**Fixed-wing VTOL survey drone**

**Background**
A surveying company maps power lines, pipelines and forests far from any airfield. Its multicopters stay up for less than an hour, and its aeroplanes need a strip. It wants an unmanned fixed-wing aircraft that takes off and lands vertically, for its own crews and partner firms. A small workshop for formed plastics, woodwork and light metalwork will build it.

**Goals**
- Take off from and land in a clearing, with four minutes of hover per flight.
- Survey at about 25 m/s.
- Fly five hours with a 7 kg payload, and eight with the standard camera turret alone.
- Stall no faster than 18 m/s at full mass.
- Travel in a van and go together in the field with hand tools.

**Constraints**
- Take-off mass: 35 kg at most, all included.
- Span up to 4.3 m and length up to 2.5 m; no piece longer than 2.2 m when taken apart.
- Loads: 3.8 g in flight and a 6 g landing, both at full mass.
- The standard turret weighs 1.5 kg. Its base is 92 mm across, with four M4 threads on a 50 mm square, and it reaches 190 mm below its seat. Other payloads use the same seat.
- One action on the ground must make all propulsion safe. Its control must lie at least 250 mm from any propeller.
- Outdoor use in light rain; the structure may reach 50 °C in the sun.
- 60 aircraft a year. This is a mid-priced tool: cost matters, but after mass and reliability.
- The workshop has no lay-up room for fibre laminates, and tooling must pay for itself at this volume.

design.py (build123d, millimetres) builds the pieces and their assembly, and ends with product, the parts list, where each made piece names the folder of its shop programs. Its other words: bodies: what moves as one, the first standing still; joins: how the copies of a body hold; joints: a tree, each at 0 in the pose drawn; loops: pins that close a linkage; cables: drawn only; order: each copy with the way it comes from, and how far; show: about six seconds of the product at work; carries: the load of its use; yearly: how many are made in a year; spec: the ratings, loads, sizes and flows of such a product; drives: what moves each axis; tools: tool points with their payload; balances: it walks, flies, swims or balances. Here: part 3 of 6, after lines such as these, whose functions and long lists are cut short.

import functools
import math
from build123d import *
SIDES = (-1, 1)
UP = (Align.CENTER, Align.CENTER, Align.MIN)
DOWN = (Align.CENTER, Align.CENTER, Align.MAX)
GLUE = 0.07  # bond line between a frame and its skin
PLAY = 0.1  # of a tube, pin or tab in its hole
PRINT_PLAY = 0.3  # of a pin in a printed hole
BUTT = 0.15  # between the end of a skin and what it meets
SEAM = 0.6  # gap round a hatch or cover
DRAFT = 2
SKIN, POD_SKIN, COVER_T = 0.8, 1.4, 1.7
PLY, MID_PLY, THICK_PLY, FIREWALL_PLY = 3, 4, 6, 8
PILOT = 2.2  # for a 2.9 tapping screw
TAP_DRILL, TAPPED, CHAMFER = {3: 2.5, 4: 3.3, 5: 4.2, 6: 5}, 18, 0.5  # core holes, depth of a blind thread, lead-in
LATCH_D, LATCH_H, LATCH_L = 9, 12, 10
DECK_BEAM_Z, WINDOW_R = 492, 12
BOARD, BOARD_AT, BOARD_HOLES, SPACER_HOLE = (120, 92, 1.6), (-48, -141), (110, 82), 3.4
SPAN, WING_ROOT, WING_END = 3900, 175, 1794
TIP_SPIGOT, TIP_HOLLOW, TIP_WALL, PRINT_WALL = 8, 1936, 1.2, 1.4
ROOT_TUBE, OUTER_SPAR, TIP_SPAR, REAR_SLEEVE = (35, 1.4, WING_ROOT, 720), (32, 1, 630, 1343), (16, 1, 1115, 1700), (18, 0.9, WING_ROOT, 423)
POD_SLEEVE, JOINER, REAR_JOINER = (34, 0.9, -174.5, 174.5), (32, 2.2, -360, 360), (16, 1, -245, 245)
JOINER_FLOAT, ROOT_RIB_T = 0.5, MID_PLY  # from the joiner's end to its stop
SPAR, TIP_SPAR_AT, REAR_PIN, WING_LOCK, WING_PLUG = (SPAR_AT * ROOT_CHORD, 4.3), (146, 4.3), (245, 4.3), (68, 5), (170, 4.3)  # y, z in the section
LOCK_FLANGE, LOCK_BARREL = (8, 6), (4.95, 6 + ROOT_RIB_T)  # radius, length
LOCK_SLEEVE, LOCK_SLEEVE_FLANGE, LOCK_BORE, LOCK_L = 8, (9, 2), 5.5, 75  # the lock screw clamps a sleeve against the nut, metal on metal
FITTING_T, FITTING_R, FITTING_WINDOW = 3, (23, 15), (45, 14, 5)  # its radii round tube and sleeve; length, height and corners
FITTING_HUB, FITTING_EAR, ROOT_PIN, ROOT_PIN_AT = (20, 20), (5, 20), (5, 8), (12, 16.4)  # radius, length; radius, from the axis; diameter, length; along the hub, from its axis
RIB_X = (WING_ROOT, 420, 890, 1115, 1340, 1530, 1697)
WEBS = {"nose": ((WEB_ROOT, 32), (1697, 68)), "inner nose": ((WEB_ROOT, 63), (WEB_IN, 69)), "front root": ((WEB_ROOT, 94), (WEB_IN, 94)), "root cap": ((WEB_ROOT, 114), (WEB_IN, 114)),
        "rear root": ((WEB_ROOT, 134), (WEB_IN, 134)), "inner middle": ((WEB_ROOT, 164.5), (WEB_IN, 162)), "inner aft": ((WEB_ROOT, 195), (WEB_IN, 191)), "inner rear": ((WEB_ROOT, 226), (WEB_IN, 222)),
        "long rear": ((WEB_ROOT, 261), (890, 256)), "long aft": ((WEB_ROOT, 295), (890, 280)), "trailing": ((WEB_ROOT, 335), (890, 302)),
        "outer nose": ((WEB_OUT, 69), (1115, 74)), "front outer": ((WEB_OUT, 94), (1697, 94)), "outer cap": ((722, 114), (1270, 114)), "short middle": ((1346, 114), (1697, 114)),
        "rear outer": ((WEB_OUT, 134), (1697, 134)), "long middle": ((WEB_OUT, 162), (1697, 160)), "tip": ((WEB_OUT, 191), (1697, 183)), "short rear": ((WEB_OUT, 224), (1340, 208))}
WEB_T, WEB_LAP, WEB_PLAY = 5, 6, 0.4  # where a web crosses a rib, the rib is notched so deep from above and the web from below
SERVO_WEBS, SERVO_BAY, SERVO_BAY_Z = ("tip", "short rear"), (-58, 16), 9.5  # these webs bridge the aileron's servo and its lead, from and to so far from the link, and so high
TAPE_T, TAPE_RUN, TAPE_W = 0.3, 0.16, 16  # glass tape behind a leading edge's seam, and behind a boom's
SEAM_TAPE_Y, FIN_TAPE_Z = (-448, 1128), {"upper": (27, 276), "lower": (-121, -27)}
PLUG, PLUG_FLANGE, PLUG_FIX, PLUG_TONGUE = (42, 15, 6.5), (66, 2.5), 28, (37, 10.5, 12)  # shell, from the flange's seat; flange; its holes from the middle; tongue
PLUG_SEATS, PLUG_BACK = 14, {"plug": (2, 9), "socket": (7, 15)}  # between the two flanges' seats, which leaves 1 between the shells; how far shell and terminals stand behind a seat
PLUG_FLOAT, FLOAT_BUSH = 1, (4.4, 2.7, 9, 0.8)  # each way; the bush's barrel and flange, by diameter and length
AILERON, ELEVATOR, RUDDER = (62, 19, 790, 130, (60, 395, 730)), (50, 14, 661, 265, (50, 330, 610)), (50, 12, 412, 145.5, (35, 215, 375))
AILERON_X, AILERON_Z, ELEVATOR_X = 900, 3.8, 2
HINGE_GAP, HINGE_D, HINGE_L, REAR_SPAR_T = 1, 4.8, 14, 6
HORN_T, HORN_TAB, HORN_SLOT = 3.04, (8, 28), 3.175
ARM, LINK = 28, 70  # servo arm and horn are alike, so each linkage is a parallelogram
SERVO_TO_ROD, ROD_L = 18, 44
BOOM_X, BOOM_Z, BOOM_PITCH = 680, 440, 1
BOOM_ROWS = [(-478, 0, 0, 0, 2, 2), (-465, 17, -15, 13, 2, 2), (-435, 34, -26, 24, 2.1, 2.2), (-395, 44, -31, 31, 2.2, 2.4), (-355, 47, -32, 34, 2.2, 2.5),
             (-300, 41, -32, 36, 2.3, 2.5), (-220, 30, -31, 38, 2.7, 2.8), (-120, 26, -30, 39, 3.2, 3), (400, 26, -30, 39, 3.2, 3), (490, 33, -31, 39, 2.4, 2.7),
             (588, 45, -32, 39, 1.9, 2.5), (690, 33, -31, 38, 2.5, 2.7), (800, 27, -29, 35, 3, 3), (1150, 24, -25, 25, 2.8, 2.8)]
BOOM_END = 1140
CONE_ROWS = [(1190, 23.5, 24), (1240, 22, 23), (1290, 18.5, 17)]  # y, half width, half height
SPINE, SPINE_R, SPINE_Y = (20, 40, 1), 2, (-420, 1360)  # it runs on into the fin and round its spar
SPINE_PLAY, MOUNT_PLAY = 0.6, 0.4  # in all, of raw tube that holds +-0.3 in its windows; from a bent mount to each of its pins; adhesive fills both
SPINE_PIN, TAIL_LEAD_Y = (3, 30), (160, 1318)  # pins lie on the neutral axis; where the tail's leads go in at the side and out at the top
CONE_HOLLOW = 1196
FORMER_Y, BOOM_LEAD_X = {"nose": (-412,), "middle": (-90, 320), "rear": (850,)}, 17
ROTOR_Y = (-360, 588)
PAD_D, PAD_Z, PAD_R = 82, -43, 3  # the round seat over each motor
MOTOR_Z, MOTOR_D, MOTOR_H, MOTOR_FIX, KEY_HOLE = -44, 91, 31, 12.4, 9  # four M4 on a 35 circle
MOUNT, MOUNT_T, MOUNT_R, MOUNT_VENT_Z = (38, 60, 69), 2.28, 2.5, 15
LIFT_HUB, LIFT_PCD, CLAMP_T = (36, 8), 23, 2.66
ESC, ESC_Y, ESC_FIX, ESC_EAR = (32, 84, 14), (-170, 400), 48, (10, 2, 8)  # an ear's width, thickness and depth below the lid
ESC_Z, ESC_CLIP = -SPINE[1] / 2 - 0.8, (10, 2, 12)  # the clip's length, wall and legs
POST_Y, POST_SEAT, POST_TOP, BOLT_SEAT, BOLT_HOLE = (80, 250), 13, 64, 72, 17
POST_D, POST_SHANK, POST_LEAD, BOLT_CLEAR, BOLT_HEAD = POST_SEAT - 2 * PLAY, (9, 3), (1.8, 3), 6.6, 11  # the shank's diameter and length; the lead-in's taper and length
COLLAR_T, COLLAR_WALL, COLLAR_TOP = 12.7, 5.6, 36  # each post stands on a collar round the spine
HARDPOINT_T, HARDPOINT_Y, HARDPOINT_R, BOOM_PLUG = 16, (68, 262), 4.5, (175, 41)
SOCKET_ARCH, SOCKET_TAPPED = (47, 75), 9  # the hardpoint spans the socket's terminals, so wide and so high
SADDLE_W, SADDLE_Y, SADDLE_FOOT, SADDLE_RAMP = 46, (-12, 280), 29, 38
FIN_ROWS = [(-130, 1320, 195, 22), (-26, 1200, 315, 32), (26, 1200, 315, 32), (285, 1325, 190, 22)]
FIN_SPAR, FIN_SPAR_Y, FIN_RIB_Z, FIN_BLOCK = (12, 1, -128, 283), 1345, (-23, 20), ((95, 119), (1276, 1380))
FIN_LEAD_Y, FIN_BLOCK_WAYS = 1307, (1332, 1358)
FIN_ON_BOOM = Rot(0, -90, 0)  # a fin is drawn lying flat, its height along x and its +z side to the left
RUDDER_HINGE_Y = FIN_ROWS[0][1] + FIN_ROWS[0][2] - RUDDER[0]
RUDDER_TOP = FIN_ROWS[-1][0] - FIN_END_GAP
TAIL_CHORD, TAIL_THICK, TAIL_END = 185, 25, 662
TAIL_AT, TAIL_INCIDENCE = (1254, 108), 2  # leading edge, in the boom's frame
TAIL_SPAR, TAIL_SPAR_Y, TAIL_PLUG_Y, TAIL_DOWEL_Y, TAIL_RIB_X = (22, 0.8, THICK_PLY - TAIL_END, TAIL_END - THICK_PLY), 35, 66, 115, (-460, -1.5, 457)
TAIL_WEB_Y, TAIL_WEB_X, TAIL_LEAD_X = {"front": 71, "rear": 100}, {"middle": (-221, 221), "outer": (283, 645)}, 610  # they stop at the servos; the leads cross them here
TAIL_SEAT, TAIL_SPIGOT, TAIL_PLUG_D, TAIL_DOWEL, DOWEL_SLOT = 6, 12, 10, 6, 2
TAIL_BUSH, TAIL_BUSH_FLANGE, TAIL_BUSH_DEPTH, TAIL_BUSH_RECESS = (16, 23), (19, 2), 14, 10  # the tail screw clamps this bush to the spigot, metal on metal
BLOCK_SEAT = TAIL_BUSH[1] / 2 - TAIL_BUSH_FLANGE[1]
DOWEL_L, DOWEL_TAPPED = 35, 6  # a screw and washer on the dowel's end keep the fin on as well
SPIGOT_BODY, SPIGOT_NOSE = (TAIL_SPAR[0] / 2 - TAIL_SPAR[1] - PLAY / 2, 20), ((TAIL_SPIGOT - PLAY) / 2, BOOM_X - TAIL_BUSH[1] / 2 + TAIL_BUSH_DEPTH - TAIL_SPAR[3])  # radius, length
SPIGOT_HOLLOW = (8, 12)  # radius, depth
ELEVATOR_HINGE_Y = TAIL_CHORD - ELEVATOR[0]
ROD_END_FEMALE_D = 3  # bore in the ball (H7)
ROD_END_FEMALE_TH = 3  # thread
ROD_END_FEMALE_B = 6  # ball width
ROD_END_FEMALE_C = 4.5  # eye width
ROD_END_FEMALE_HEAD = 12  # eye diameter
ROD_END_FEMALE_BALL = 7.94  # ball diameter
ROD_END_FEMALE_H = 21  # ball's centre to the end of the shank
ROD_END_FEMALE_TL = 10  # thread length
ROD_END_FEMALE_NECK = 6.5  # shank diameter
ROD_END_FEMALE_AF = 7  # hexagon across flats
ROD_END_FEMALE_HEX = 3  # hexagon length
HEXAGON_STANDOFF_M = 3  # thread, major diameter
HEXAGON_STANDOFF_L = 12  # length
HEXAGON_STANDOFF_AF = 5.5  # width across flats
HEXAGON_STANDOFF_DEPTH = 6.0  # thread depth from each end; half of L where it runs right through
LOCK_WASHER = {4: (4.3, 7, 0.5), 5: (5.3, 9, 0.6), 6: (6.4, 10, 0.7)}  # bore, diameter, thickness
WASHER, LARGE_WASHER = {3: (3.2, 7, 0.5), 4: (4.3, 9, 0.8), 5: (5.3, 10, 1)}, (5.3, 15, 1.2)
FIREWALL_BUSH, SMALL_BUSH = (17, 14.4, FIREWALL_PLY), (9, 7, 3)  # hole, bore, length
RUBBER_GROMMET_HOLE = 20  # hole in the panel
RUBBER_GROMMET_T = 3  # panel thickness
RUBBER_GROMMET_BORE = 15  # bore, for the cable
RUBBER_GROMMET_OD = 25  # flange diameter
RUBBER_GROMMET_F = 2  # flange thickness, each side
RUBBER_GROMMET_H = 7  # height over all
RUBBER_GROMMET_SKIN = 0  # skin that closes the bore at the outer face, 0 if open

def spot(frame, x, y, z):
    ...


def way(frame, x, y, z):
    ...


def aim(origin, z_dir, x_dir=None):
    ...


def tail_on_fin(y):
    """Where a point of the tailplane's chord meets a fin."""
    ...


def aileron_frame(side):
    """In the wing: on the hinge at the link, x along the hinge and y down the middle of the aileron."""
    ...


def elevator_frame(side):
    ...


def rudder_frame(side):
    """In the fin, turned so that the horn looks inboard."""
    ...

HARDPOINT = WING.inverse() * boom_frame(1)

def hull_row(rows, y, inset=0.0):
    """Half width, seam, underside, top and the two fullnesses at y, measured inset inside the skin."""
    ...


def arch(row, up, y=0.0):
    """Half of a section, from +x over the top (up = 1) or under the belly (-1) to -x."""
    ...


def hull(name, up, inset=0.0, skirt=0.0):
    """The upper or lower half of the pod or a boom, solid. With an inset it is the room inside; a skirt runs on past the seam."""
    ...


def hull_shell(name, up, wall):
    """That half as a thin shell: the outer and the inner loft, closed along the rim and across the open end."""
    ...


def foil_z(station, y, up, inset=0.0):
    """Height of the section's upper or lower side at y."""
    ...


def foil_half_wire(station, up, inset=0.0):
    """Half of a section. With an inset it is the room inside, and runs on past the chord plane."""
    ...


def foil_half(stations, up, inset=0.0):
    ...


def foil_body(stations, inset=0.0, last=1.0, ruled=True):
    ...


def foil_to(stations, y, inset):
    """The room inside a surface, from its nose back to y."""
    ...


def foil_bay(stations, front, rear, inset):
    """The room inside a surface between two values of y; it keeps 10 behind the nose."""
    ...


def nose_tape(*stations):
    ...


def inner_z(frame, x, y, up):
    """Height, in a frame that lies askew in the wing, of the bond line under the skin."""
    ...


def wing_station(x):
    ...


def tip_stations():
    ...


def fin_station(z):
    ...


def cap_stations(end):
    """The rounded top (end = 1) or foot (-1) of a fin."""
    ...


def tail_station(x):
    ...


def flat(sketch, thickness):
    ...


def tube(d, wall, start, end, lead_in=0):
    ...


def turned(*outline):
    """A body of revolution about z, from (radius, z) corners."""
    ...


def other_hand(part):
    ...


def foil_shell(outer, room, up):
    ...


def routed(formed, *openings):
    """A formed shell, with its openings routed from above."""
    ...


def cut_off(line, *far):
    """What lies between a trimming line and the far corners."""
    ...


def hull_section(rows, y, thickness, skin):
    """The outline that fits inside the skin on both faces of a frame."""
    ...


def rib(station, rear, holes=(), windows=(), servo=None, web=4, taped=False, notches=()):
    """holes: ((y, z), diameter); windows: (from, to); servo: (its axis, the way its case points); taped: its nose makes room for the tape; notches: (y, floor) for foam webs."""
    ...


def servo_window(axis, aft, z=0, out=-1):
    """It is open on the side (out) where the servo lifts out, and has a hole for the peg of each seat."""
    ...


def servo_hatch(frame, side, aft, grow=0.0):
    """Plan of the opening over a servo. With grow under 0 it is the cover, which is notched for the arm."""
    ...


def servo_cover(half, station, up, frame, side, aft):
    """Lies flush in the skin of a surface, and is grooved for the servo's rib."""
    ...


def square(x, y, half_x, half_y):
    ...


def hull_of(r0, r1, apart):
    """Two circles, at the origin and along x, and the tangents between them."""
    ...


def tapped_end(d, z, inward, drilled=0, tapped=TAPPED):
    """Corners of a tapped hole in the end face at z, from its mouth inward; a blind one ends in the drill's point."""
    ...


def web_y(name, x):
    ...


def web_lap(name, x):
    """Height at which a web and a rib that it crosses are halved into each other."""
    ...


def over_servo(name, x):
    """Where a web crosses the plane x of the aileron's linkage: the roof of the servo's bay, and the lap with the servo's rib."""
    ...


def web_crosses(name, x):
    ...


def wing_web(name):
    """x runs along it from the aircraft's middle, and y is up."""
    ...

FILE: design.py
def make_front_outer_web():
    return wing_web("front outer")


def make_outer_cap_web():
    return wing_web("outer cap")


def make_rear_outer_web():
    return wing_web("rear outer")


def make_short_middle_web():
    return wing_web("short middle")


def make_long_middle_web():
    return wing_web("long middle")


def make_short_rear_web():
    return wing_web("short rear")


def make_tip_web():
    return wing_web("tip")


@functools.cache
def make_right_nose_tape():
    return nose_tape(wing_station(WING_ROOT + ROOT_RIB_T + 1), wing_station(WING_END - TIP_SPIGOT - 1))


def make_left_nose_tape():
    return other_hand(make_right_nose_tape())


def rib_thickness(k):
    return ROOT_RIB_T if k == 0 else PLY


def between(start, end, posts):
    """The windows that fit from start to end, between posts (y, width)."""
    windows = []
    for y, wide in [*sorted(posts), (end, 0)]:
        windows += [(start, min(y - wide / 2, end))] if min(y - wide / 2, end) - start > WINDOW_R else []
        start = max(start, y + wide / 2)
    return windows

def wing_rib(k):
    x = RIB_X[k] + rib_thickness(k)
    station = _, nose, chord, *_ = wing_station(x)
    rear = (nose + 0.93 * chord,) * 2
    if AILERON_X < x < AILERON_X + AILERON[2]:  # it ends on the rear spar
        along = (x - spot(aileron_frame(1), 0, -HINGE_GAP - REAR_SPAR_T, 0).X) / way(aileron_frame(1), 1, 0, 0).X
        rear = [spot(aileron_frame(1), along, -HINGE_GAP - REAR_SPAR_T, up * AILERON[1] / 2).Y - 0.04 for up in (1, -1)]
    tubes = [(at, size[0]) for at, size in ((SPAR, ROOT_TUBE), (SPAR, OUTER_SPAR), (TIP_SPAR_AT, TIP_SPAR), (REAR_PIN, REAR_SLEEVE)) if size[2] < x <= size[3]]
    holes = [(at, d + PLAY) for at, d in tubes]
    webs = {name: web_y(name, x - PLY / 2) for name, ((x0, _), (x1, _)) in WEBS.items() if x0 < RIB_X[k] <= x1}
    posts = [(y, 2 * WEB_T) for y in webs.values()] + [(at[0], d + 2 * WEB_T) for at, d in tubes]
    if k == 0:  # it carries the lock nut, the plug and the root fitting
        holes += [(WING_LOCK, 10), *(((WING_PLUG[0] + e * PLUG_FIX, WING_PLUG[1]), SPACER_HOLE) for e in SIDES)]
        posts += [(WING_LOCK[0], 4 * LOCK_FLANGE[0]), ((SPAR[0] + REAR_PIN[0]) / 2, REAR_PIN[0] - SPAR[0] + 2 * FITTING_R[0])]
    notches = [(y, web_lap(name, x - PLY / 2)) for name, y in webs.items() if web_crosses(name, RIB_X[k])]
    with BuildSketch() as outline:
        add(rib(station, rear, holes, between(nose + 18, min(rear[0] - 8, nose + 0.8 * chord), posts), taped=k > 0, notches=notches))
        if k == 0:
            with Locations(WING_PLUG):
                RectangleRounded(PLUG[0] + 1, PLUG[1] + 1, 2.5, mode=Mode.SUBTRACT)
    return flat(outline.sketch, rib_thickness(k))


def make_root_rib():
    return wing_rib(0)


def make_inner_rib():
    return wing_rib(1)


def make_aileron_root_rib():
    return wing_rib(2)


def make_middle_rib():
    return wing_rib(3)


def make_spar_end_rib():
    return wing_rib(4)


def make_outer_rib():
    return wing_rib(5)


def make_tip_rib():
    return wing_rib(6)


def askew_section(frame, faces, start, end):
    """The outline between the skins of a rib that stands in a frame of its own, clear of them on both faces."""
    stations = [start + (end - start) * k / 12 for k in range(13)]
    top, low = ([(y, pick(inner_z(frame, x, y, up) for x in faces)) for y in stations] for pick, up in ((min, 1), (max, -1)))
    with BuildSketch() as outline:
        with BuildLine():
            Spline(*top)
            Spline(*low)
            Line(top[0], low[0])
            Line(top[-1], low[-1])
        make_face()
    return outline.sketch


def make_aileron_servo_rib():
    frame, middle = aileron_frame(1), -SERVO_TO_ROD - PLY / 2
    with BuildSketch() as outline:
        add(askew_section(frame, (middle - PLY / 2, middle + PLY / 2), -LINK - 21, -HINGE_GAP - REAR_SPAR_T))
        add(servo_window(-LINK, 1), mode=Mode.SUBTRACT)
        with Locations(*[tuple(spot(frame.inverse(), *over_servo(name, middle)[1]))[1:] for name in SERVO_WEBS]):
            Rectangle(WEB_T + 2 * WEB_PLAY, 20, align=(Align.CENTER, Align.MIN), mode=Mode.SUBTRACT)
    return flat(outline.sketch, PLY)


def rear_spar(heights, hinges):  # bonded to both skins, it closes the torsion box
    """heights: (place, lower edge, upper edge) along it."""
    with BuildSketch() as outline:
        Polygon(*[(x, low) for x, low, _ in heights], *[(x, top) for x, _, top in reversed(heights)], align=None)
        with Locations(*[(x, 0) for x in hinges]):
            Circle((HINGE_D + PLAY) / 2, mode=Mode.SUBTRACT)
    return flat(outline.sketch, REAR_SPAR_T)


def make_wing_rear_spar():
    """From the aileron's root rib to the tip rib."""
    frame = aileron_frame(1) * Pos(-AILERON[3], 0, 0)
    start, end = ((x - spot(frame, 0, -HINGE_GAP - aft, 0).X) / way(frame, 1, 0, 0).X for x, aft in ((RIB_X[2] + PLY + GLUE, REAR_SPAR_T), (RIB_X[6] - GLUE, 0)))
    return rear_spar([(x, *(inner_z(frame, x, -HINGE_GAP, up) for up in SIDES)) for x in (start + (end - start) * k / 6 for k in range(7))], AILERON[4])


def hardpoint_bore():
    p = spot(HARDPOINT.inverse(), BOOM_X, *SPAR)
    return p.Y, p.Z


def hardpoint_profile():
    y, seat = BOOM_PLUG[0], BOOM_PLUG[1] + PLUG_SEATS
    with BuildSketch() as outline:
        add(askew_section(HARDPOINT, (-HARDPOINT_T / 2, HARDPOINT_T / 2), *HARDPOINT_Y))
        with Locations(hardpoint_bore()):
            Circle((ROOT_TUBE[0] + PLAY) / 2, mode=Mode.SUBTRACT)
        for wide, top in ((PLUG_FLANGE[0] + 2 * (PLUG_FLOAT + HARDPOINT_R), seat), SOCKET_ARCH):  # the socket's flange, and its terminals
            with Locations((y, top)):
                RectangleRounded(wide, 40, HARDPOINT_R, align=(Align.CENTER, Align.MAX), mode=Mode.SUBTRACT)
        with BuildSketch(mode=Mode.SUBTRACT) as windows:
            Polygon((210, 60), (238, 57), (238, 77), (210, 82), align=None)
            Polygon((90, 61), (100, 61), (100, 86), (90, 86), align=None)
            fillet(windows.vertices(), HARDPOINT_R)
    return outline.sketch


def make_hardpoint():  # bonded on the root tube in a jig that picks up the posts' seats and both joiner bores
    with BuildPart() as hardpoint:
        extrude(hardpoint_profile(), amount=HARDPOINT_T / 2, both=True)
        for y in POST_Y:
            with Locations(aim((y, 0, 0), (0, 1, 0))):
                Cylinder(BOLT_CLEAR / 2, 120, align=UP, mode=Mode.SUBTRACT)
                Cylinder(POST_SEAT / 2, POST_TOP, align=UP, mode=Mode.SUBTRACT)
                with Locations((0, 0, BOLT_SEAT)):
                    Cylinder(BOLT_HEAD / 2, 50, align=UP, mode=Mode.SUBTRACT)
        with Locations(*[aim((BOOM_PLUG[0] + e * PLUG_FIX, BOOM_PLUG[1] + PLUG_SEATS, 0), (0, 1, 0)) for e in SIDES]):
            add(turned((0, 0), *tapped_end(3, 0, 1, SOCKET_TAPPED + 3, SOCKET_TAPPED)), mode=Mode.SUBTRACT)  # M3
    return hardpoint.part


def make_root_tube():
    with BuildPart() as spar:
        add(tube(*ROOT_TUBE))
        with Locations(aim((WING_ROOT + ROOT_RIB_T + ROOT_PIN_AT[0], 0, 0), (0, 1, 0))):
            Cylinder((ROOT_PIN[0] + PLAY) / 2, 2 * ROOT_TUBE[0], mode=Mode.SUBTRACT)
    return spar.part


def fitting_hub():
    with BuildSketch() as outline:
        with PolarLocations(0, 2):
            add(hull_of(FITTING_HUB[0], *FITTING_EAR))
    return outline.sketch


def fitting_plate():
    """x runs aft from the root tube."""
    apart = REAR_PIN[0] - SPAR[0]
    with BuildSketch() as outline:
        add(hull_of(*FITTING_R, apart))
        add(hull_of(FITTING_R[0], *FITTING_EAR), rotation=180)
        for x, d in ((0, ROOT_TUBE[0]), (apart, REAR_SLEEVE[0])):
            with Locations((x, 0)):
                Circle((d + PLAY) / 2, mode=Mode.SUBTRACT)
        with Locations((WING_PLUG[0] - SPAR[0], 0)):
            RectangleRounded(*FITTING_WINDOW, mode=Mode.SUBTRACT)
    return outline.sketch


def plug_taps():
    return [(WING_PLUG[0] - SPAR[0] + e * PLUG_FIX, 0) for e in SIDES]


def make_root_fitting():  # bonded to the root rib and the rear sleeve, bonded and pinned to the root tube
    with BuildPart() as fitting:
        extrude(fitting_hub(), amount=FITTING_HUB[1], dir=(0, 0, 1))
        Hole((ROOT_TUBE[0] + PLAY) / 2)
        chamfer(fitting.faces().sort_by(Axis.Z)[-1].inner_wires()[0].edges(), CHAMFER)
        extrude(fitting_plate(), amount=FITTING_T, dir=(0, 0, 1))
        with Locations(aim((0, 0, ROOT_PIN_AT[0]), (1, 0, 0))):
            Cylinder((ROOT_PIN[0] + PLAY) / 2, 2 * sum(FITTING_EAR) + 2, mode=Mode.SUBTRACT)
        with Locations(*plug_taps()):
            Hole(1.5)  # M3
    return fitting.part


def make_joiner_stop():  # bonded in the root tube
    with BuildSketch() as outline:
        Circle((ROOT_TUBE[0] - PLAY) / 2 - ROOT_TUBE[1])
        Circle(JOINER[0] / 4, mode=Mode.SUBTRACT)
    return flat(outline.sketch, THICK_PLY)


def make_outer_spar():
    return tube(*OUTER_SPAR)


def make_tip_spar():
    return tube(*TIP_SPAR)


def make_rear_sleeve():
    return tube(*REAR_SLEEVE)


def make_wing_lock_nut():  # M5 through
    (flange, t), (r, long), c = LOCK_FLANGE, LOCK_BARREL, CHAMFER
    return turned((2.5, 0), (flange, 0), (flange, t), (r, t), (r, long - c), (r - c, long), (2.5, long))


@functools.cache
def make_right_wing_tip():
    stations = tip_stations()
    with BuildPart() as tip:
        add(foil_body(stations, ruled=False))
        add(foil_body([wing_station(WING_END - TIP_SPIGOT), wing_station(WING_END + 1)], SKIN + GLUE, 0.94))
        room = foil_body(stations, TIP_WALL, 0.92, False)
        add(room.split(Plane.YZ.offset(WING_END + 3)).split(Plane.YZ.offset(TIP_HOLLOW), Keep.BOTTOM), mode=Mode.SUBTRACT)
        add(foil_body([wing_station(WING_END - TIP_SPIGOT - 1), wing_station(WING_END + 5)], SKIN + PRINT_WALL, 0.9), mode=Mode.SUBTRACT)
    return tip.part


def make_left_wing_tip():
    return other_hand(make_right_wing_tip())


# ---------------------------------------------------------------- control surfaces

def surface_section(size):
    chord, thick = size[:2]
    return [(0.6, -2), (4, -thick / 2), (chord, -0.7), (chord, 0.7), (4, thick / 2), (0.6, 2)]


def horn_slot_x(size):
    return size[3] - ROD_END_FEMALE_B / 2 - HORN_T / 2


def surface(size):
    with BuildPart() as flap:
        with BuildSketch(Plane.YZ):
            Polygon(*surface_section(size), align=None)
        extrude(amount=size[2])
        with Locations(*[aim((x, 0, 0), (0, 1, 0)) for x in size[4]]):
            Cylinder((HINGE_D + PLAY) / 2, HINGE_L + 1, align=UP, mode=Mode.SUBTRACT)
        with BuildSketch():
            with Locations((horn_slot_x(size), sum(HORN_TAB) / 2)):
                SlotCenterToCenter(HORN_TAB[1] - HORN_TAB[0], HORN_SLOT, rotation=90)
        extrude(amount=size[1], both=True, mode=Mode.SUBTRACT)
    return flap.part


def make_aileron():
    return surface(AILERON)


def make_elevator():
    return surface(ELEVATOR)


def make_rudder():
    return surface(RUDDER)


def make_horn():
    with BuildPart() as horn:
        with BuildSketch() as outline:
            Polygon((HORN_TAB[0], 2), (HORN_TAB[0], -13), (-3.5, -ARM + 2.5), (2.5, -ARM - 3.5), (HORN_TAB[1], -8), (HORN_TAB[1], 2), align=None)
            with Locations((0, -ARM)):
                Circle(4.5)
        extrude(amount=HORN_T)
        with Locations((0, -ARM)):
            Hole(1.5)  # M3
    return horn.part


# ---------------------------------------------------------------- booms

def motor_pad(y, inset=0.0):
    r, top = PAD_D / 2 - inset, -3 + 2 * inset
    with BuildPart() as pad:
        with Locations((0, y, PAD_Z + inset)):
            Cone(r, r + math.tan(math.radians(DRAFT)) * (top - PAD_Z - inset), top - PAD_Z - inset, align=UP)
        fillet(pad.edges().sort_by(Axis.Z)[0], PAD_R - inset)
    return pad.part


def boom_end():
    return cut_off([(-40, BOOM_END - BUTT), (40, BOOM_END - BUTT)], (40, BOOM_END + 30), (-40, BOOM_END + 30))


def motor_screws(y):
    return square(0, y, MOTOR_FIX, MOTOR_FIX)


def boom_openings(up):
    with BuildSketch() as openings:
        if up > 0:
            with Locations(*[at for y in ROTOR_Y for at in motor_screws(y)]):
                Circle(KEY_HOLE / 2)
            with Locations(*[(0, y) for y in POST_Y]):
                Circle(POST_D / 2 + 0.5)
            with Locations((0, BOOM_PLUG[0])):
                RectangleRounded(PLUG[1] + 4, PLUG_FLANGE[0] + 2, 2)
        else:
            with Locations(*[(0, y) for y in ROTOR_Y]):
                RectangleRounded(MOUNT[0] + 2, MOUNT[1] + 2, 2)
            with Locations(*[(0, y) for y in ESC_Y]):  # the heat sinks lie in the air, and the controllers come out downward
                RectangleRounded(ESC[0] + 2, ESC[1] + 2, 2)
                SlotCenterToCenter(2 * ESC_FIX, ESC_EAR[0] + 2, rotation=90)
    return [openings.sketch]


def make_upper_boom_shell():
    return routed(hull_shell("boom", 1, SKIN), boom_end(), *boom_openings(1))


def make_lower_boom_shell():
    with BuildPart() as formed:
        add(hull_shell("boom", -1, SKIN))
        for y in ROTOR_Y:
            add(motor_pad(y) - hull("boom", -1, SKIN / 2))
            add(motor_pad(y, SKIN), mode=Mode.SUBTRACT)
    return routed(formed.part, boom_end(), *boom_openings(-1))


def spine_pins():
    """One through each collar, and one before and behind each motor mount."""
    return [*POST_Y, *(y + e * ((MOUNT[1] + SPINE_PIN[0]) / 2 + MOUNT_PLAY) for y in ROTOR_Y for e in SIDES)]


def spine_holes():
    """Place (z out of the wall), diameter and depth. The flanges are whole wherever they carry load."""
    wide, high, wall = SPINE
    return [*((aim((-wide / 2, y, 0), (-1, 0, 0)), SPINE_PIN[0] + PLAY, wide + 3) for y in spine_pins()), (aim((-wide / 2, TAIL_LEAD_Y[0], 0), (-1, 0, 0)), SMALL_BUSH[0], wall + 3),
            (Pos(0, TAIL_LEAD_Y[1], high / 2), SMALL_BUSH[0], wall + 3), (Pos(0, FIN_SPAR_Y, high / 2), FIN_SPAR[0] + PLAY, high + 5)]


def make_spine():
    wide, high, wall = SPINE
    with BuildPart() as spine:
        with BuildSketch(Plane.XZ.offset(-SPINE_Y[1])):
            RectangleRounded(wide, high, SPINE_R)
            RectangleRounded(wide - 2 * wall, high - 2 * wall, SPINE_R - wall, mode=Mode.SUBTRACT)
        extrude(amount=SPINE_Y[1] - SPINE_Y[0])
        for place, d, depth in spine_holes():
            with Locations(place):
                Cylinder(d / 2, depth, align=DOWN, mode=Mode.SUBTRACT)
    return spine.part


def spine_window():
    """It seats on the spine's underside, from which the spine's holes are drilled too."""
    return Pos(0, SPINE_PLAY / 2 - PLAY) * rounded(SPINE[0] + SPINE_PLAY, SPINE[1] + SPINE_PLAY, SPINE_R)


def collar_outline():
    half, low = SPINE[0] / 2 + COLLAR_WALL, -SPINE[1] / 2 - COLLAR_WALL
    with BuildSketch() as outline:
        Polygon(*[(s * x, z) for s in SIDES for x, z in ((half, low), (half, SPINE[1] / 2 + 3), (POST_SEAT / 2 + 1, COLLAR_TOP))[::s]], align=None)
        fillet(outline.vertices().group_by(Axis.Y)[0], COLLAR_WALL + SPINE_R)
        add(spine_window(), mode=Mode.SUBTRACT)
    return outline.sketch


def make_spine_collar():
    with BuildPart() as collar:
        extrude(collar_outline(), amount=COLLAR_T, dir=(0, 0, 1))
        with Locations(aim((0, COLLAR_TOP, COLLAR_T / 2), (0, 1, 0))):
            Cylinder(3, COLLAR_TOP, align=DOWN, mode=Mode.SUBTRACT)  # M6 for the boom bolt
            Cylinder(POST_SHANK[0] / 2, POST_SHANK[1] + 0.5, align=DOWN, mode=Mode.SUBTRACT)
        with Locations(aim((0, 0, COLLAR_T / 2), (1, 0, 0))):
            Cylinder((SPINE_PIN[0] + PLAY) / 2, 2 * SPINE[0], mode=Mode.SUBTRACT)
    return collar.part


def make_controller_clip():  # bonded under the spine; a speed controller's ear is screwed to it
    (long, wall, legs), seat = ESC_CLIP, ESC_Z - ESC_EAR[2]
    with BuildPart() as clip:
        with BuildSketch(Plane.XZ):
            RectangleRounded(SPINE[0] + 2 * wall, SPINE[1] + 2 * wall, SPINE_R + wall)
            with Locations((0, seat)):
                Rectangle(ESC_EAR[0] - 2, -seat, align=(Align.CENTER, Align.MIN))
            add(spine_window(), mode=Mode.SUBTRACT)
            with Locations((0, legs - SPINE[1] / 2)):
                Rectangle(2 * SPINE[0], SPINE[1], align=(Align.CENTER, Align.MIN), mode=Mode.SUBTRACT)
        extrude(amount=long / 2, both=True)
        Hole(PILOT / 2)
    return clip.part


def across_seam(y, up, inset):
    """Three points from a boom's right seam to the upper or lower edge of its tape, so deep inside the skin."""
    curve, points = arch(hull_row(BOOM_ROWS, y, inset), up, y).geom_adaptor(), []
    for z in (0, TAPE_W / 4, TAPE_W / 2):
        a, b = 0.0, 8.0
        for _ in range(30):
            a, b = ((a + b) / 2, b) if abs(curve.Value((a + b) / 2).Z()) < z else (a, (a + b) / 2)
        points.append(Vector(curve.Value(a)))
    return points


@functools.cache
def make_right_seam_tape():  # laid in the lower shell, where it stands up as a lip for the upper one
    def section(y):
        outer, inner = ([Edge.make_spline(across_seam(y, up, SKIN + GLUE + t), parameters=[0, 1, 2]) for up in SIDES] for t in (0, TAPE_T))
        return Wire([*outer, *inner, *(Edge.make_line(a.end_point(), b.end_point()) for a, b in zip(outer, inner))])
    start, end = SEAM_TAPE_Y
    return Solid.make_loft([section(start + (end - start) * (k / 90) ** 1.3) for k in range(91)])


def make_left_seam_tape():
    return other_hand(make_right_seam_tape())


def boom_former(which):
    y = FORMER_Y[which][0]
    tape = min(across_seam(v, up, SKIN + TAPE_T + 2 * GLUE)[-1].X for v in (y, y + PLY) for up in SIDES)
    with BuildSketch() as outline:
        add(hull_section(BOOM_ROWS, y, PLY, SKIN))
        Rectangle(2 * tape, 100, mode=Mode.INTERSECT)
        add(spine_window(), mode=Mode.SUBTRACT)
        if which == "middle":  # ways for the leads
            with Locations(*[(s * BOOM_LEAD_X, 5) for s in SIDES]):
                SlotOverall(20, 8, rotation=90, mode=Mode.SUBTRACT)
    return flat(outline.sketch, PLY)


def make_nose_former():
    return boom_former("nose")


def make_middle_former():
    return boom_former("middle")


def make_rear_former():
    return boom_former("rear")


def mount_floor_holes():
    with BuildSketch() as holes:
        with Locations(*motor_screws(0)):
            Circle(2.25)
        Circle(7)
        with GridLocations(MOUNT[0], 0, 2, 1):  # notches for the motor's leads
            RectangleRounded(16, 12, 3)
    return holes.sketch


def mount_flange_holes():
    with BuildSketch() as holes:
        with Locations((0, -MOTOR_Z)):
            add(spine_window())
        with Locations((0, MOUNT_VENT_Z)):
            Circle(4)
    return holes.sketch


def make_motor_mount():
    wide, long, high = MOUNT
    with BuildPart() as mount:
        with BuildSketch(Plane.YZ):
            with Locations((0, high)):
                RectangleRounded(long, 2 * high, MOUNT_R + MOUNT_T)
                RectangleRounded(long - 2 * MOUNT_T, 2 * (high - MOUNT_T), MOUNT_R, mode=Mode.SUBTRACT)
                Rectangle(2 * long, 2 * high, align=(Align.CENTER, Align.MIN), mode=Mode.SUBTRACT)
        extrude(amount=wide / 2, both=True)
        extrude(Plane.XZ * mount_flange_holes(), amount=long, both=True, mode=Mode.SUBTRACT)
        extrude(mount_floor_holes(), amount=MOUNT_T, mode=Mode.SUBTRACT)
    return mount.part


def make_propeller_clamp():
    with BuildSketch() as outline:
        Circle(LIFT_HUB[0] / 2 - 1)
        Circle(5, mode=Mode.SUBTRACT)
        with PolarLocations(LIFT_PCD / 2, 4):
            Circle(1.7, mode=Mode.SUBTRACT)
    return flat(outline.sketch, CLAMP_T)


def make_boom_post():  # the boom bolt passes through it into the collar
    r, shank, (taper, lead) = POST_D / 2, (POST_SHANK[0] - PLAY) / 2, POST_LEAD
    foot = COLLAR_TOP - POST_SHANK[1]
    return turned((BOLT_CLEAR / 2, foot), (shank, foot), (shank, COLLAR_TOP), (r, COLLAR_TOP), (r, POST_TOP - lead), (r - taper, POST_TOP), (BOLT_CLEAR / 2, POST_TOP))


def make_saddle():
    wing = HARDPOINT.inverse() * Pos(0, 0, -0.3) * foil_body([(BOOM_X + s * SADDLE_W, *wing_station(BOOM_X - SADDLE_W / 2)[1:]) for s in SIDES])
    back = Solid.extrude(Face(Wire([edge := arch(hull_row(BOOM_ROWS, 0), 1, SADDLE_Y[0] - 10), Edge.make_line(edge.end_point(), edge.start_point())])), (0, 320, 0))
    plug_screws = [(0, BOOM_PLUG[0] + e * PLUG_FIX, BOOM_PLUG[1]) for e in SIDES]
    with BuildPart() as saddle:
        with BuildSketch(Plane.XY.offset(SADDLE_FOOT)):
            with Locations((0, sum(SADDLE_Y) / 2)):
                RectangleRounded(SADDLE_W, SADDLE_Y[1] - SADDLE_Y[0], 6)
            with Locations((0, (SADDLE_Y[0] + SADDLE_RAMP + 8 + SADDLE_Y[1] - 2) / 2)):
                RectangleRounded(SADDLE_W - 4, SADDLE_Y[1] - SADDLE_Y[0] - SADDLE_RAMP - 10, 4, mode=Mode.SUBTRACT)
        extrude(amount=SADDLE_RAMP)
        with BuildSketch(Plane.YZ):  # its nose is hollow
            Polygon(*[(SADDLE_Y[0] + y, SADDLE_FOOT + z) for y, z in ((8, 0), (50, 0), (50, 29), (33, 29), (8, 6.5))], align=None)
        extrude(amount=SADDLE_W / 2 - 2, both=True, mode=Mode.SUBTRACT)
        with Locations(*plug_screws):  # two bridges carry the plug
            Box(SADDLE_W - 2, 10, BOOM_PLUG[1] - SADDLE_FOOT, align=DOWN)
        with BuildSketch(Plane.YZ):
            Polygon((SADDLE_Y[0], SADDLE_FOOT + 2), (SADDLE_Y[0] + SADDLE_RAMP, SADDLE_FOOT + SADDLE_RAMP - 2), (SADDLE_Y[0] + SADDLE_RAMP + 8, SADDLE_FOOT + SADDLE_RAMP + 1), (SADDLE_Y[0] - 5, 90), (SADDLE_Y[0] - 5, SADDLE_FOOT + 2), align=None)
        extrude(amount=SADDLE_W, both=True, mode=Mode.SUBTRACT)
        add(Pos(0, 0, GLUE / 2) * back, mode=Mode.SUBTRACT)
        add(wing, mode=Mode.SUBTRACT)
        with Locations(*plug_screws):  # and stand on the spine
            Cylinder(4, BOOM_PLUG[1] - SPINE[1] / 2 - GLUE, align=DOWN)
            Hole(PILOT / 2, 12)
    return saddle.part


def cone_body(rows):
    return Solid.make_loft([Wire([arch(row, 1, y), arch(row, -1, y)]) for y, row in rows])


def make_tail_cone():
    fullness = BOOM_ROWS[-1][4:]
    with BuildPart() as cone:
        add(cone_body([(BOOM_END, hull_row(BOOM_ROWS, BOOM_END))] + [(y, (half, 0, -high, high, *fullness)) for y, half, high in CONE_ROWS]))
        add(cone_body([(y, hull_row(BOOM_ROWS, y, SKIN + GLUE)) for y in (BOOM_END - 10, BOOM_END + 1)]))
        add(cone_body([(y, hull_row(BOOM_ROWS, BOOM_END, inset)) for y, inset in ((BOOM_END - 11, 2.4), (CONE_HOLLOW, 2.9))]), mode=Mode.SUBTRACT)
        with BuildSketch(Plane.XZ.offset(1 - CONE_HOLLOW)):  # its cheeks are hollow
            with GridLocations(33, 0, 2, 1):
                SlotOverall(24, 6, rotation=90)
        extrude(amount=-36, mode=Mode.SUBTRACT)
        extrude(Plane.XZ.offset(-BOOM_END) * spine_window(), amount=BOOM_END - SPINE_Y[1], mode=Mode.SUBTRACT)
        add(FIN_ON_BOOM * foil_body([(z, *FIN_ROWS[1][1:], 0, 0) for z in (-40, 40)], -GLUE / 2), mode=Mode.SUBTRACT)
    return cone.part


# ---------------------------------------------------------------- fins

def fin_half(up, inset=0.0, past=0.0):
    heights = [row[0] for row in FIN_ROWS]
    return foil_half([fin_station(z) for z in (heights[0] + BUTT - past, *heights[1:-1], heights[-1] - BUTT + past)], up, inset)


@functools.cache
def fin_shell(up):
    return foil_shell(fin_half(up), fin_half(up, SKIN, 5), up)


def fin_end():
    y = RUDDER_HINGE_Y - HINGE_GAP - 0.2
    return cut_off([(FIN_ROWS[-1][0] + 10, y), (FIN_ROWS[0][0] - 10, y)], (FIN_ROWS[0][0] - 10, y + 80), (FIN_ROWS[-1][0] + 10, y + 80))


def fin_openings(side, up):
    """The inner skin, whose up is the side, takes the tailplane and the servo."""
    with BuildSketch() as openings:
        with Locations((0, FIN_ROWS[1][1] + 12)):  # the spine comes in here, under the tail cone
            RectangleRounded(SPINE[1] + 0.6, 34, 2)
        inner, outer = {TAIL_SPAR_Y: TAIL_SPIGOT + 1, TAIL_PLUG_Y: TAIL_PLUG_D + 1, TAIL_DOWEL_Y: TAIL_DOWEL + DOWEL_SLOT}, dict.fromkeys((TAIL_SPAR_Y, TAIL_DOWEL_Y), TAIL_BUSH_RECESS + 1)
        for y, d in (inner if up == side else outer).items():
            with Locations(tail_on_fin(y)):
                Circle(d / 2)
        if up == side:
            add(servo_hatch(rudder_frame(side), side, -1))
    return [openings.sketch]


def fin_skin(side, up):
    return routed(fin_shell(up), fin_end(), *fin_openings(side, up))


def make_left_inner_fin_skin():
    return fin_skin(-1, -1)


def make_left_outer_fin_skin():
    return fin_skin(-1, 1)


def make_right_inner_fin_skin():
    return fin_skin(1, 1)


def make_right_outer_fin_skin():
    return fin_skin(1, -1)


def rudder_servo_cover(side):
    return servo_cover(fin_half, fin_station, side, rudder_frame(side), side, -1)


def make_left_rudder_servo_cover():
    return rudder_servo_cover(-1)


def make_right_rudder_servo_cover():
    return rudder_servo_cover(1)


FIN_RIB_END = RUDDER_HINGE_Y - HINGE_GAP - REAR_SPAR_T
FIN_SERVO_Z = RUDDER_TOP - RUDDER[3] + SERVO_TO_ROD


def make_fin_root_rib():
    return flat(rib(fin_station(0), (FIN_RIB_END,) * 2, [((FIN_SPAR_Y, 0), FIN_SPAR[0] + PLAY)], [(1250, 1296), (1306, 1331), (1366, 1430)]), PLY)


def make_fin_servo_rib():
    return flat(rib(fin_station(FIN_SERVO_Z + PLY), (FIN_RIB_END,) * 2, [((FIN_SPAR_Y, 0), FIN_SPAR[0] + PLAY)], [(1286, 1332)], (RUDDER_HINGE_Y - LINK, -1), taped=True), PLY)


def make_fin_rear_spar():
    heights = [FIN_ROWS[-1][0] - GLUE, 240, 200, 155, 110, 70, 26, -26, -55, -80, -105, FIN_ROWS[0][0] + GLUE]
    return rear_spar([(RUDDER_TOP - z, *(foil_z(fin_station(z), RUDDER_HINGE_Y - HINGE_GAP, up, SKIN + GLUE) for up in SIDES)) for z in heights], RUDDER[4])


def make_fin_spar():
    return tube(*FIN_SPAR)


def make_upper_fin_tape():
    return nose_tape(*map(fin_station, FIN_TAPE_Z["upper"]))


def make_lower_fin_tape():
    return nose_tape(*map(fin_station, FIN_TAPE_Z["lower"]))


def make_fin_block():  # takes the tailplane's bush, dowel and plug from either side
    (z0, z1), (y0, y1) = FIN_BLOCK
    with BuildPart() as block:
        add(foil_to([fin_station(z) for z in (z0, z1)], y1, SKIN + GLUE))
        split(bisect_by=Plane((0, y0, 0), z_dir=(0, 1, 0)))
        with Locations(tail_on_fin(TAIL_PLUG_Y)):  # the socket is bonded in while its plug is mated
            Hole((TAIL_PLUG_D + PRINT_PLAY) / 2)
        # right through, and seats for the bush's flange and the dowel's washer; the dowel sets the incidence, and is free along the chord
        for z, depth, bush, dowel in ((-20, 40, TAIL_BUSH[0], TAIL_DOWEL), *((up * BLOCK_SEAT, up * 10, TAIL_BUSH_FLANGE[0], WASHER[4][1]) for up in SIDES)):
            with BuildSketch(Plane.XY.offset(z)):
                with Locations(tail_on_fin(TAIL_SPAR_Y)):
                    Circle((bush + PRINT_PLAY) / 2)
                with Locations(tail_on_fin(TAIL_DOWEL_Y)):
                    SlotCenterToCenter(DOWEL_SLOT, dowel + PRINT_PLAY, rotation=90 + TAIL_INCIDENCE)
            extrude(amount=depth, mode=Mode.SUBTRACT)
        with BuildSketch(Plane.YZ.offset(z0)):  # the spar, a way for the rudder's lead, and two that lighten it
            with Locations((FIN_SPAR_Y, 0)):
                Circle((FIN_SPAR[0] + PRINT_PLAY) / 2)
            with Locations((FIN_LEAD_Y, 0)):
                RectangleRounded(9, 19, 4)
            with Locations(*[(y, 0) for y in FIN_BLOCK_WAYS]):
                SlotOverall(19, 7, rotation=90)
        extrude(amount=z1 - z0, mode=Mode.SUBTRACT)
        with Locations(aim((z0, tail_on_fin(TAIL_PLUG_Y)[1], 0), (1, 0, 0))):  # the elevator's lead
            Cylinder(4.5, (z1 - z0) / 2, align=UP, mode=Mode.SUBTRACT)
    return block.part


def make_tail_bush():  # bonded in the fin block, its flange outboard
    (d, long), (flange, t), r, c = TAIL_BUSH, TAIL_BUSH_FLANGE, TAIL_SPIGOT / 2, CHAMFER
    seat = long / 2 + TAIL_SEAT
    return turned((r, 0.3), (r + 0.3, 0), (d / 2 - c, 0), (d / 2, c), (d / 2, long - t), (flange / 2, long - t), (flange / 2, long), (TAIL_BUSH_RECESS / 2, long), (TAIL_BUSH_RECESS / 2, seat),
                  (LOCK_BORE / 2, seat), (LOCK_BORE / 2, TAIL_BUSH_DEPTH), (r, TAIL_BUSH_DEPTH))

def fin_cap(end):
    z, crown = FIN_ROWS[-1 if end > 0 else 0][0], cap_stations(end)
    front = FIN_SPAR_Y + FIN_SPAR[0] / 2 + PRINT_WALL
    with BuildPart() as cap:
        add(foil_body(crown, ruled=False))
        add(foil_to([fin_station(z - end * TIP_SPIGOT), fin_station(z)], FIN_RIB_END, SKIN + GLUE))
        add(foil_bay([fin_station(z + end * PRINT_WALL), *crown[1:4]], front, FIN_RIB_END + 30, PRINT_WALL + 0.2), mode=Mode.SUBTRACT)
        add(foil_bay([fin_station(z - end * (TIP_SPIGOT + 1)), fin_station(z + end * 2)], front + 1, FIN_RIB_END - PRINT_WALL, SKIN + GLUE + PRINT_WALL), mode=Mode.SUBTRACT)
        with Locations(aim((z, FIN_SPAR_Y, 0), (-end, 0, 0))):
            Cylinder((FIN_SPAR[0] + PLAY) / 2, 2 * TIP_SPIGOT, align=UP, mode=Mode.SUBTRACT)
    return cap.part


def make_fin_top_cap():
    return fin_cap(1)


def make_fin_foot_cap():
    return fin_cap(-1)


# ---------------------------------------------------------------- tailplane

def tail_half(up, inset=0.0, past=0.0):
    return Solid.extrude(Face(foil_half_wire(tail_station(-BOOM_X - past), up, inset)), (2 * (BOOM_X + past), 0, 0))


@functools.cache
def tail_shell(up):
    return foil_shell(tail_half(up), tail_half(up, SKIN, 5), up)


def tail_trim():
    """The line that follows the left fin, runs along the hinges and comes back along the right fin."""
    rear = ELEVATOR_HINGE_Y - HINGE_GAP - 0.2
    fin = [(BOOM_X - SEAM - foil_z(fin_station(tail_on_fin(y)[0] - TAIL_THICK / 2), tail_on_fin(y)[1], 1), y) for y in (-6, 8, 24, 44, 70, 100, rear)]
    return [(-x, y) for x, y in fin] + fin[::-1]


def tail_openings(up):
    return [servo_hatch(elevator_frame(s), s, 1) for s in SIDES if up < 0]


def tail_skin(up):
    x = BOOM_X + 10
    return routed(tail_shell(up), cut_off(tail_trim(), (x, -6), (x, TAIL_CHORD + 10), (-x, TAIL_CHORD + 10), (-x, -6)), *tail_openings(up))


def make_upper_tail_skin():
    return tail_skin(1)


def make_lower_tail_skin():
    return tail_skin(-1)


def make_right_elevator_servo_cover():
    return servo_cover(tail_half, tail_station, -1, elevator_frame(1), 1, 1)


def make_left_elevator_servo_cover():
    return other_hand(make_right_elevator_servo_cover())


TAIL_RIB_END = ELEVATOR_HINGE_Y - HINGE_GAP - REAR_SPAR_T


def tail_web_z(which):
    return min(foil_z(tail_station(0), TAIL_WEB_Y[which] + e * WEB_T / 2, 1, SKIN + GLUE) for e in SIDES)


def behind_spar(holes=(), **more):
    """A rib of the tailplane, from its seat on the spar back."""
    with BuildSketch() as outline:
        add(rib(tail_station(0), (TAIL_RIB_END,) * 2, holes, **more))
        with Locations((TAIL_SPAR_Y + 0.7 * TAIL_SPAR[0] / 2, 0)):
            Rectangle(100, 100, align=(Align.MAX, Align.CENTER), mode=Mode.SUBTRACT)
        with Locations((TAIL_SPAR_Y, 0)):
            Circle((TAIL_SPAR[0] + PLAY) / 2, mode=Mode.SUBTRACT)
    return flat(outline.sketch, PLY)


def make_tail_rib():
    windows = between(TAIL_SPAR_Y + TAIL_SPAR[0] / 2 + 4, TAIL_RIB_END - 5, [(y, 2 * WEB_T) for y in TAIL_WEB_Y.values()])
    return behind_spar(windows=windows, web=3, notches=[(y, tail_web_z(which) - WEB_LAP) for which, y in TAIL_WEB_Y.items()])


def make_tail_servo_rib():
    return behind_spar([((TAIL_DOWEL_Y, 0), 7)], servo=(ELEVATOR_HINGE_Y - LINK, 1))


def make_tail_end_rib():
    return flat(rib(tail_station(0), (TAIL_RIB_END,) * 2, [((TAIL_SPAR_Y, 0), TAIL_SPIGOT), ((TAIL_PLUG_Y, 0), TAIL_PLUG_D + PLAY), ((TAIL_DOWEL_Y, 0), TAIL_DOWEL + PLAY)]), THICK_PLY)


def tail_web(which, bay):
    (x0, x1), half = TAIL_WEB_X[bay], tail_web_z(which)
    with BuildSketch() as outline:
        with Locations(((x0 + x1) / 2, 0)):
            Rectangle(x1 - x0, 2 * half)
        with Locations(*[(x + PLY / 2, half - WEB_LAP + PLAY) for x in TAIL_RIB_X if x0 < x < x1]):
            Rectangle(PLY + WEB_PLAY, 100, align=(Align.CENTER, Align.MAX), mode=Mode.SUBTRACT)
        if x0 < TAIL_LEAD_X < x1:
            with Locations((TAIL_LEAD_X, 0)):
                SlotOverall(24, 8, mode=Mode.SUBTRACT)
    return flat(outline.sketch, WEB_T)


def make_front_middle_tail_web():
    return tail_web("front", "middle")


def make_front_outer_tail_web():
    return tail_web("front", "outer")


def make_rear_middle_tail_web():
    return tail_web("rear", "middle")


def make_rear_outer_tail_web():
    return tail_web("rear", "outer")


def make_tail_rear_spar():
    half = foil_z(tail_station(0), ELEVATOR_HINGE_Y - HINGE_GAP, 1, SKIN + GLUE)
    return rear_spar([(s * TAIL_END, -half, half) for s in SIDES], [s * (ELEVATOR_X + x) for s in SIDES for x in ELEVATOR[4]])


def make_tail_nose_tape():
    return nose_tape(*(tail_station(s * (TAIL_END - THICK_PLY - 1)) for s in SIDES))


def make_tail_spar():
    return tube(*TAIL_SPAR)


def make_tail_spigot():  # bonded in the spar's end, M5
    (r, long), (nose, end), (hollow, deep), c, core = SPIGOT_BODY, SPIGOT_NOSE, SPIGOT_HOLLOW, CHAMFER, TAP_DRILL[5] / 2
    return turned((core, deep - long + 0.6 * (hollow - core)), (hollow, deep - long), (hollow, -long), (r - c, -long), (r, c - long), (r, 0), (nose, 0), (nose, end - c), (nose - c, end), *tapped_end(5, end, -1))


# ---------------------------------------------------------------- standard parts

def headed(d, length, head, socket):
    """A screw with its shank down from z = 0. head: (radius, z) corners; socket: across flats."""
    with BuildPart() as screw:
        add(turned((0, -length), (0.38 * d, -length), (d / 2, 0.12 * d - length), (d / 2, 0), *head, (0, head[-1][1])))
        with BuildSketch(Plane.XY.offset(head[-1][1])):
            RegularPolygon(socket / 2, 6, major_radius=False)
        extrude(amount=-0.55 * head[-1][1], mode=Mode.SUBTRACT)
    return screw.part


def make_cap_screw(d, length):  # ISO 4762
    r = {3: 2.75, 4: 3.5, 5: 4.25, 6: 5}[d]
    return headed(d, length, [(r, 0), (r, 0.9 * d), (0.9 * r, d)], {3: 2.5, 4: 3, 5: 4, 6: 5}[d])


def make_button_screw(d, length):  # ISO 7380
    r, h = 0.95 * d, 0.55 * d
    return headed(d, length, [(r, 0), (r, 0.15 * h), (0.9 * r, 0.4 * h), (0.45 * r, h)], {3: 2, 4: 2.5, 5: 3}[d])


def make_tapping_screw(d, length):  # pan head
    r, high = 0.95 * d, 0.83 * d
    with BuildPart() as screw:
        add(turned((0, -length), (0.1 * d, -length), (d / 2, 0.8 * d - length), (d / 2, 0), (r, 0), (r, 0.58 * high), (0.65 * r, high), (0, high)))
        with Locations(*[Pos(0, 0, high) * Rot(0, 0, a) for a in (0, 90)]):
            Box(r, 0.2 * d, high, mode=Mode.SUBTRACT)
    return screw.part


def hexagon(across, height, bore):
    with BuildPart() as nut:
        with BuildSketch():
            RegularPolygon(across / 2, 6, major_radius=False)
            Circle(bore / 2, mode=Mode.SUBTRACT)
        extrude(amount=height)
    return nut.part


def make_lock_nut(d):  # ISO 10511
    across, steel, high = {3: (5.5, 2.4, 4), 4: (7, 3.2, 5), 5: (8, 4.7, 6.2)}[d]
    with BuildPart() as nut:
        add(hexagon(across, steel, d))
        add(turned((d / 2, steel), (0.47 * across, steel), (0.4 * across, high), (d / 2, high)))
    return nut.part


def make_jam_nut():  # ISO 4035 M3
    return hexagon(5.5, 1.5, 3)


def ring(bore, d, low, high):
    return turned((bore / 2, low), (d / 2, low), (d / 2, high), (bore / 2, high))


def make_washer(d):  # ISO 7089
    bore, outside, thick = WASHER[d]
    return ring(bore, outside, 0, thick)


def make_large_washer():  # ISO 7093 M5
    return ring(*LARGE_WASHER[:2], 0, LARGE_WASHER[2])


def make_lock_washer(d):  # ribbed on both faces, drawn pressed flat
    bore, outside, thick = LOCK_WASHER[d]
    return ring(bore, outside, 0, thick)


def make_bush(hole, bore, length):
    r = (hole - PLAY) / 2
    return turned((bore / 2, -length), (r - 0.4, -length), (r, 0.4 - length), (r, 0), (r + 1.5, 0), (r + 1.5, 1), (bore / 2 + 0.5, 1), (bore / 2, 0.5))


def make_insert(d, length):
    return ring(d, d + 1, -length, 0)


def make_dowel(d, length):  # ISO 2338
    r, c = d / 2, d / 10
    return turned((0, 0), (r - c, 0), (r, c), (r, length - c), (r - c, length), (0, length))


def make_tail_dowel():  # ISO 8733, M4
    r, c = TAIL_DOWEL / 2, CHAMFER
    return turned((0, -DOWEL_L), (r - c, -DOWEL_L), (r, c - DOWEL_L), (r, -c), (r - c, 0), *tapped_end(4, 0, -1, DOWEL_TAPPED + 4, DOWEL_TAPPED))


def make_pushrod():
    return turned((0, 0), (1.5, 0), (1.5, -ROD_L), (0, -ROD_L))


def make_hexagon_standoff_standoff():
    up = (Align.CENTER, Align.CENTER, Align.MIN)
    with BuildPart() as standoff:
        Cylinder(0.59 * HEXAGON_STANDOFF_AF, HEXAGON_STANDOFF_L, align=up)
        chamfer(standoff.edges().filter_by(GeomType.CIRCLE), 0.08 * HEXAGON_STANDOFF_AF)  # turned ends, which cut the hexagon's corners
        with BuildSketch():
            RegularPolygon(HEXAGON_STANDOFF_AF / 2, 6, major_radius=False, rotation=30)
        extrude(amount=HEXAGON_STANDOFF_L, mode=Mode.INTERSECT)
        with Locations((0, 0, 0), (0, 0, HEXAGON_STANDOFF_L - HEXAGON_STANDOFF_DEPTH)):
            Cylinder(HEXAGON_STANDOFF_M / 2, HEXAGON_STANDOFF_DEPTH, align=up, mode=Mode.SUBTRACT)  # threads, at their major diameter
    return standoff.part


def thumb_screw(d, length, head_d, head_h):
    with BuildPart() as screw:
        add(turned((0, -length), (0.38 * d, -length), (d / 2, 0.5 - length), (d / 2, 0), (d / 2 + 1.2, 0), (d / 2 + 1.2, 2), (head_d / 2, 3), (head_d / 2, head_h - 0.8), (head_d / 2 - 0.8, head_h), (0, head_h)))
        with Locations((0, 0, 2)):
            with PolarLocations(head_d / 2 + 0.3, 12):
                Cylinder(0.7, head_h, align=UP, mode=Mode.SUBTRACT)
    return screw.part


def make_hatch_screw():
    return thumb_screw(4, LATCH_L, LATCH_D, LATCH_H)


def make_wing_lock_screw():
    return thumb_screw(5, LOCK_L, 18, 10)


def make_buffer(d, high, thread, stud):
    r = thread / 2
    return turned((0, -stud), (r, -stud), (r, 0), (d / 2, 0), (d / 2, 1.5), (d / 2 - 1, high / 2), (d / 2, high - 1.5), (d / 2, high), (r, high), (r, high + 10), (0, high + 10))


def make_rod_end_female_body():
    with BuildPart() as body:
        with Locations(Location((0, 0, 0), (90, 0, 0))):
            Cylinder(ROD_END_FEMALE_HEAD / 2, ROD_END_FEMALE_C)
        fillet(body.edges().filter_by(GeomType.CIRCLE), ROD_END_FEMALE_C * 0.15)
        with Locations((0, 0, -ROD_END_FEMALE_H)):
            Cylinder(ROD_END_FEMALE_NECK / 2, ROD_END_FEMALE_H - ROD_END_FEMALE_BALL / 4 - ROD_END_FEMALE_HEAD / 4, align=(Align.CENTER, Align.CENTER, Align.MIN))
        with BuildSketch(Plane.XY.offset(-ROD_END_FEMALE_H)):
            RegularPolygon(ROD_END_FEMALE_AF / 2, 6, major_radius=False)
        extrude(amount=ROD_END_FEMALE_HEX)
        with Locations((0, 0, -ROD_END_FEMALE_H)):
            Cylinder(ROD_END_FEMALE_TH / 2, ROD_END_FEMALE_TL, align=(Align.CENTER, Align.CENTER, Align.MIN), mode=Mode.SUBTRACT)  # tapped
        with Locations(Location((0, ROD_END_FEMALE_C / 2, 0), (90, 0, 0)), Location((0, -ROD_END_FEMALE_C / 2, 0), (90, 0, 0))):
            Cylinder(ROD_END_FEMALE_BALL * 0.35 + ROD_END_FEMALE_HEAD * 0.15, ROD_END_FEMALE_C * 0.1, mode=Mode.SUBTRACT)  # the race lies a little below the eye's faces
        Sphere(ROD_END_FEMALE_BALL / 2 + 0.03, mode=Mode.SUBTRACT)
    return body.part


def make_rod_end_female_ball():
    with BuildPart() as ball:
        Sphere(ROD_END_FEMALE_BALL / 2)
        Box(ROD_END_FEMALE_BALL, ROD_END_FEMALE_B, ROD_END_FEMALE_BALL, mode=Mode.INTERSECT)
        with Locations(Location((0, 0, 0), (90, 0, 0))):
            Cylinder(ROD_END_FEMALE_D / 2, ROD_END_FEMALE_B, mode=Mode.SUBTRACT)
    return ball.part


def make_rubber_grommet_grommet():
    with BuildPart() as grommet:
        with Locations((0, 0, RUBBER_GROMMET_F / 2), (0, 0, -RUBBER_GROMMET_T - RUBBER_GROMMET_F / 2)):
            Cylinder(RUBBER_GROMMET_OD / 2, RUBBER_GROMMET_F)
        fillet(grommet.edges(), 0.4 * RUBBER_GROMMET_F)
        with Locations((0, 0, -RUBBER_GROMMET_T / 2)):
            Cylinder(RUBBER_GROMMET_HOLE / 2, RUBBER_GROMMET_T)  # the groove that the panel sits in
        with Locations((0, 0, RUBBER_GROMMET_F - RUBBER_GROMMET_SKIN)):
            Cylinder(RUBBER_GROMMET_BORE / 2, RUBBER_GROMMET_H - RUBBER_GROMMET_SKIN, align=(Align.CENTER, Align.CENTER, Align.MAX), mode=Mode.SUBTRACT)
        rims = grommet.edges().filter_by(GeomType.CIRCLE).filter_by(lambda e: abs(e.radius - RUBBER_GROMMET_BORE / 2) < 0.01).sort_by(Axis.Z)
        fillet(rims[:1] if RUBBER_GROMMET_SKIN else rims, 0.2 * RUBBER_GROMMET_F)
    return grommet.part


def make_hinge_fork():
    with BuildPart() as fork:
        add(turned((0, -HINGE_L), (1.6, -HINGE_L), (HINGE_D / 2, 2 - HINGE_L), (HINGE_D / 2, -2.6), (1.5, -1.2), (0, -1.2)))
        Sphere(2.25)
        with Locations((0, 0, -2.3)):
            Box(1.6, 6, 6, align=UP, mode=Mode.SUBTRACT)
        with Locations(Rot(0, 90, 0)):
            Cylinder(0.6, 2)
    return fork.part


def make_hinge_tongue():
    with BuildPart() as tongue:
        add(turned((0, HINGE_L), (1.6, HINGE_L), (HINGE_D / 2, HINGE_L - 2), (HINGE_D / 2, 4), (1.5, 2.6), (0, 2.6)))
        Box(1.5, 2.6, 3, align=UP)
        with Locations(Rot(0, 90, 0)):
            Cylinder(1.8, 1.5)
            Cylinder(0.64, 2, mode=Mode.SUBTRACT)
    return tongue.part
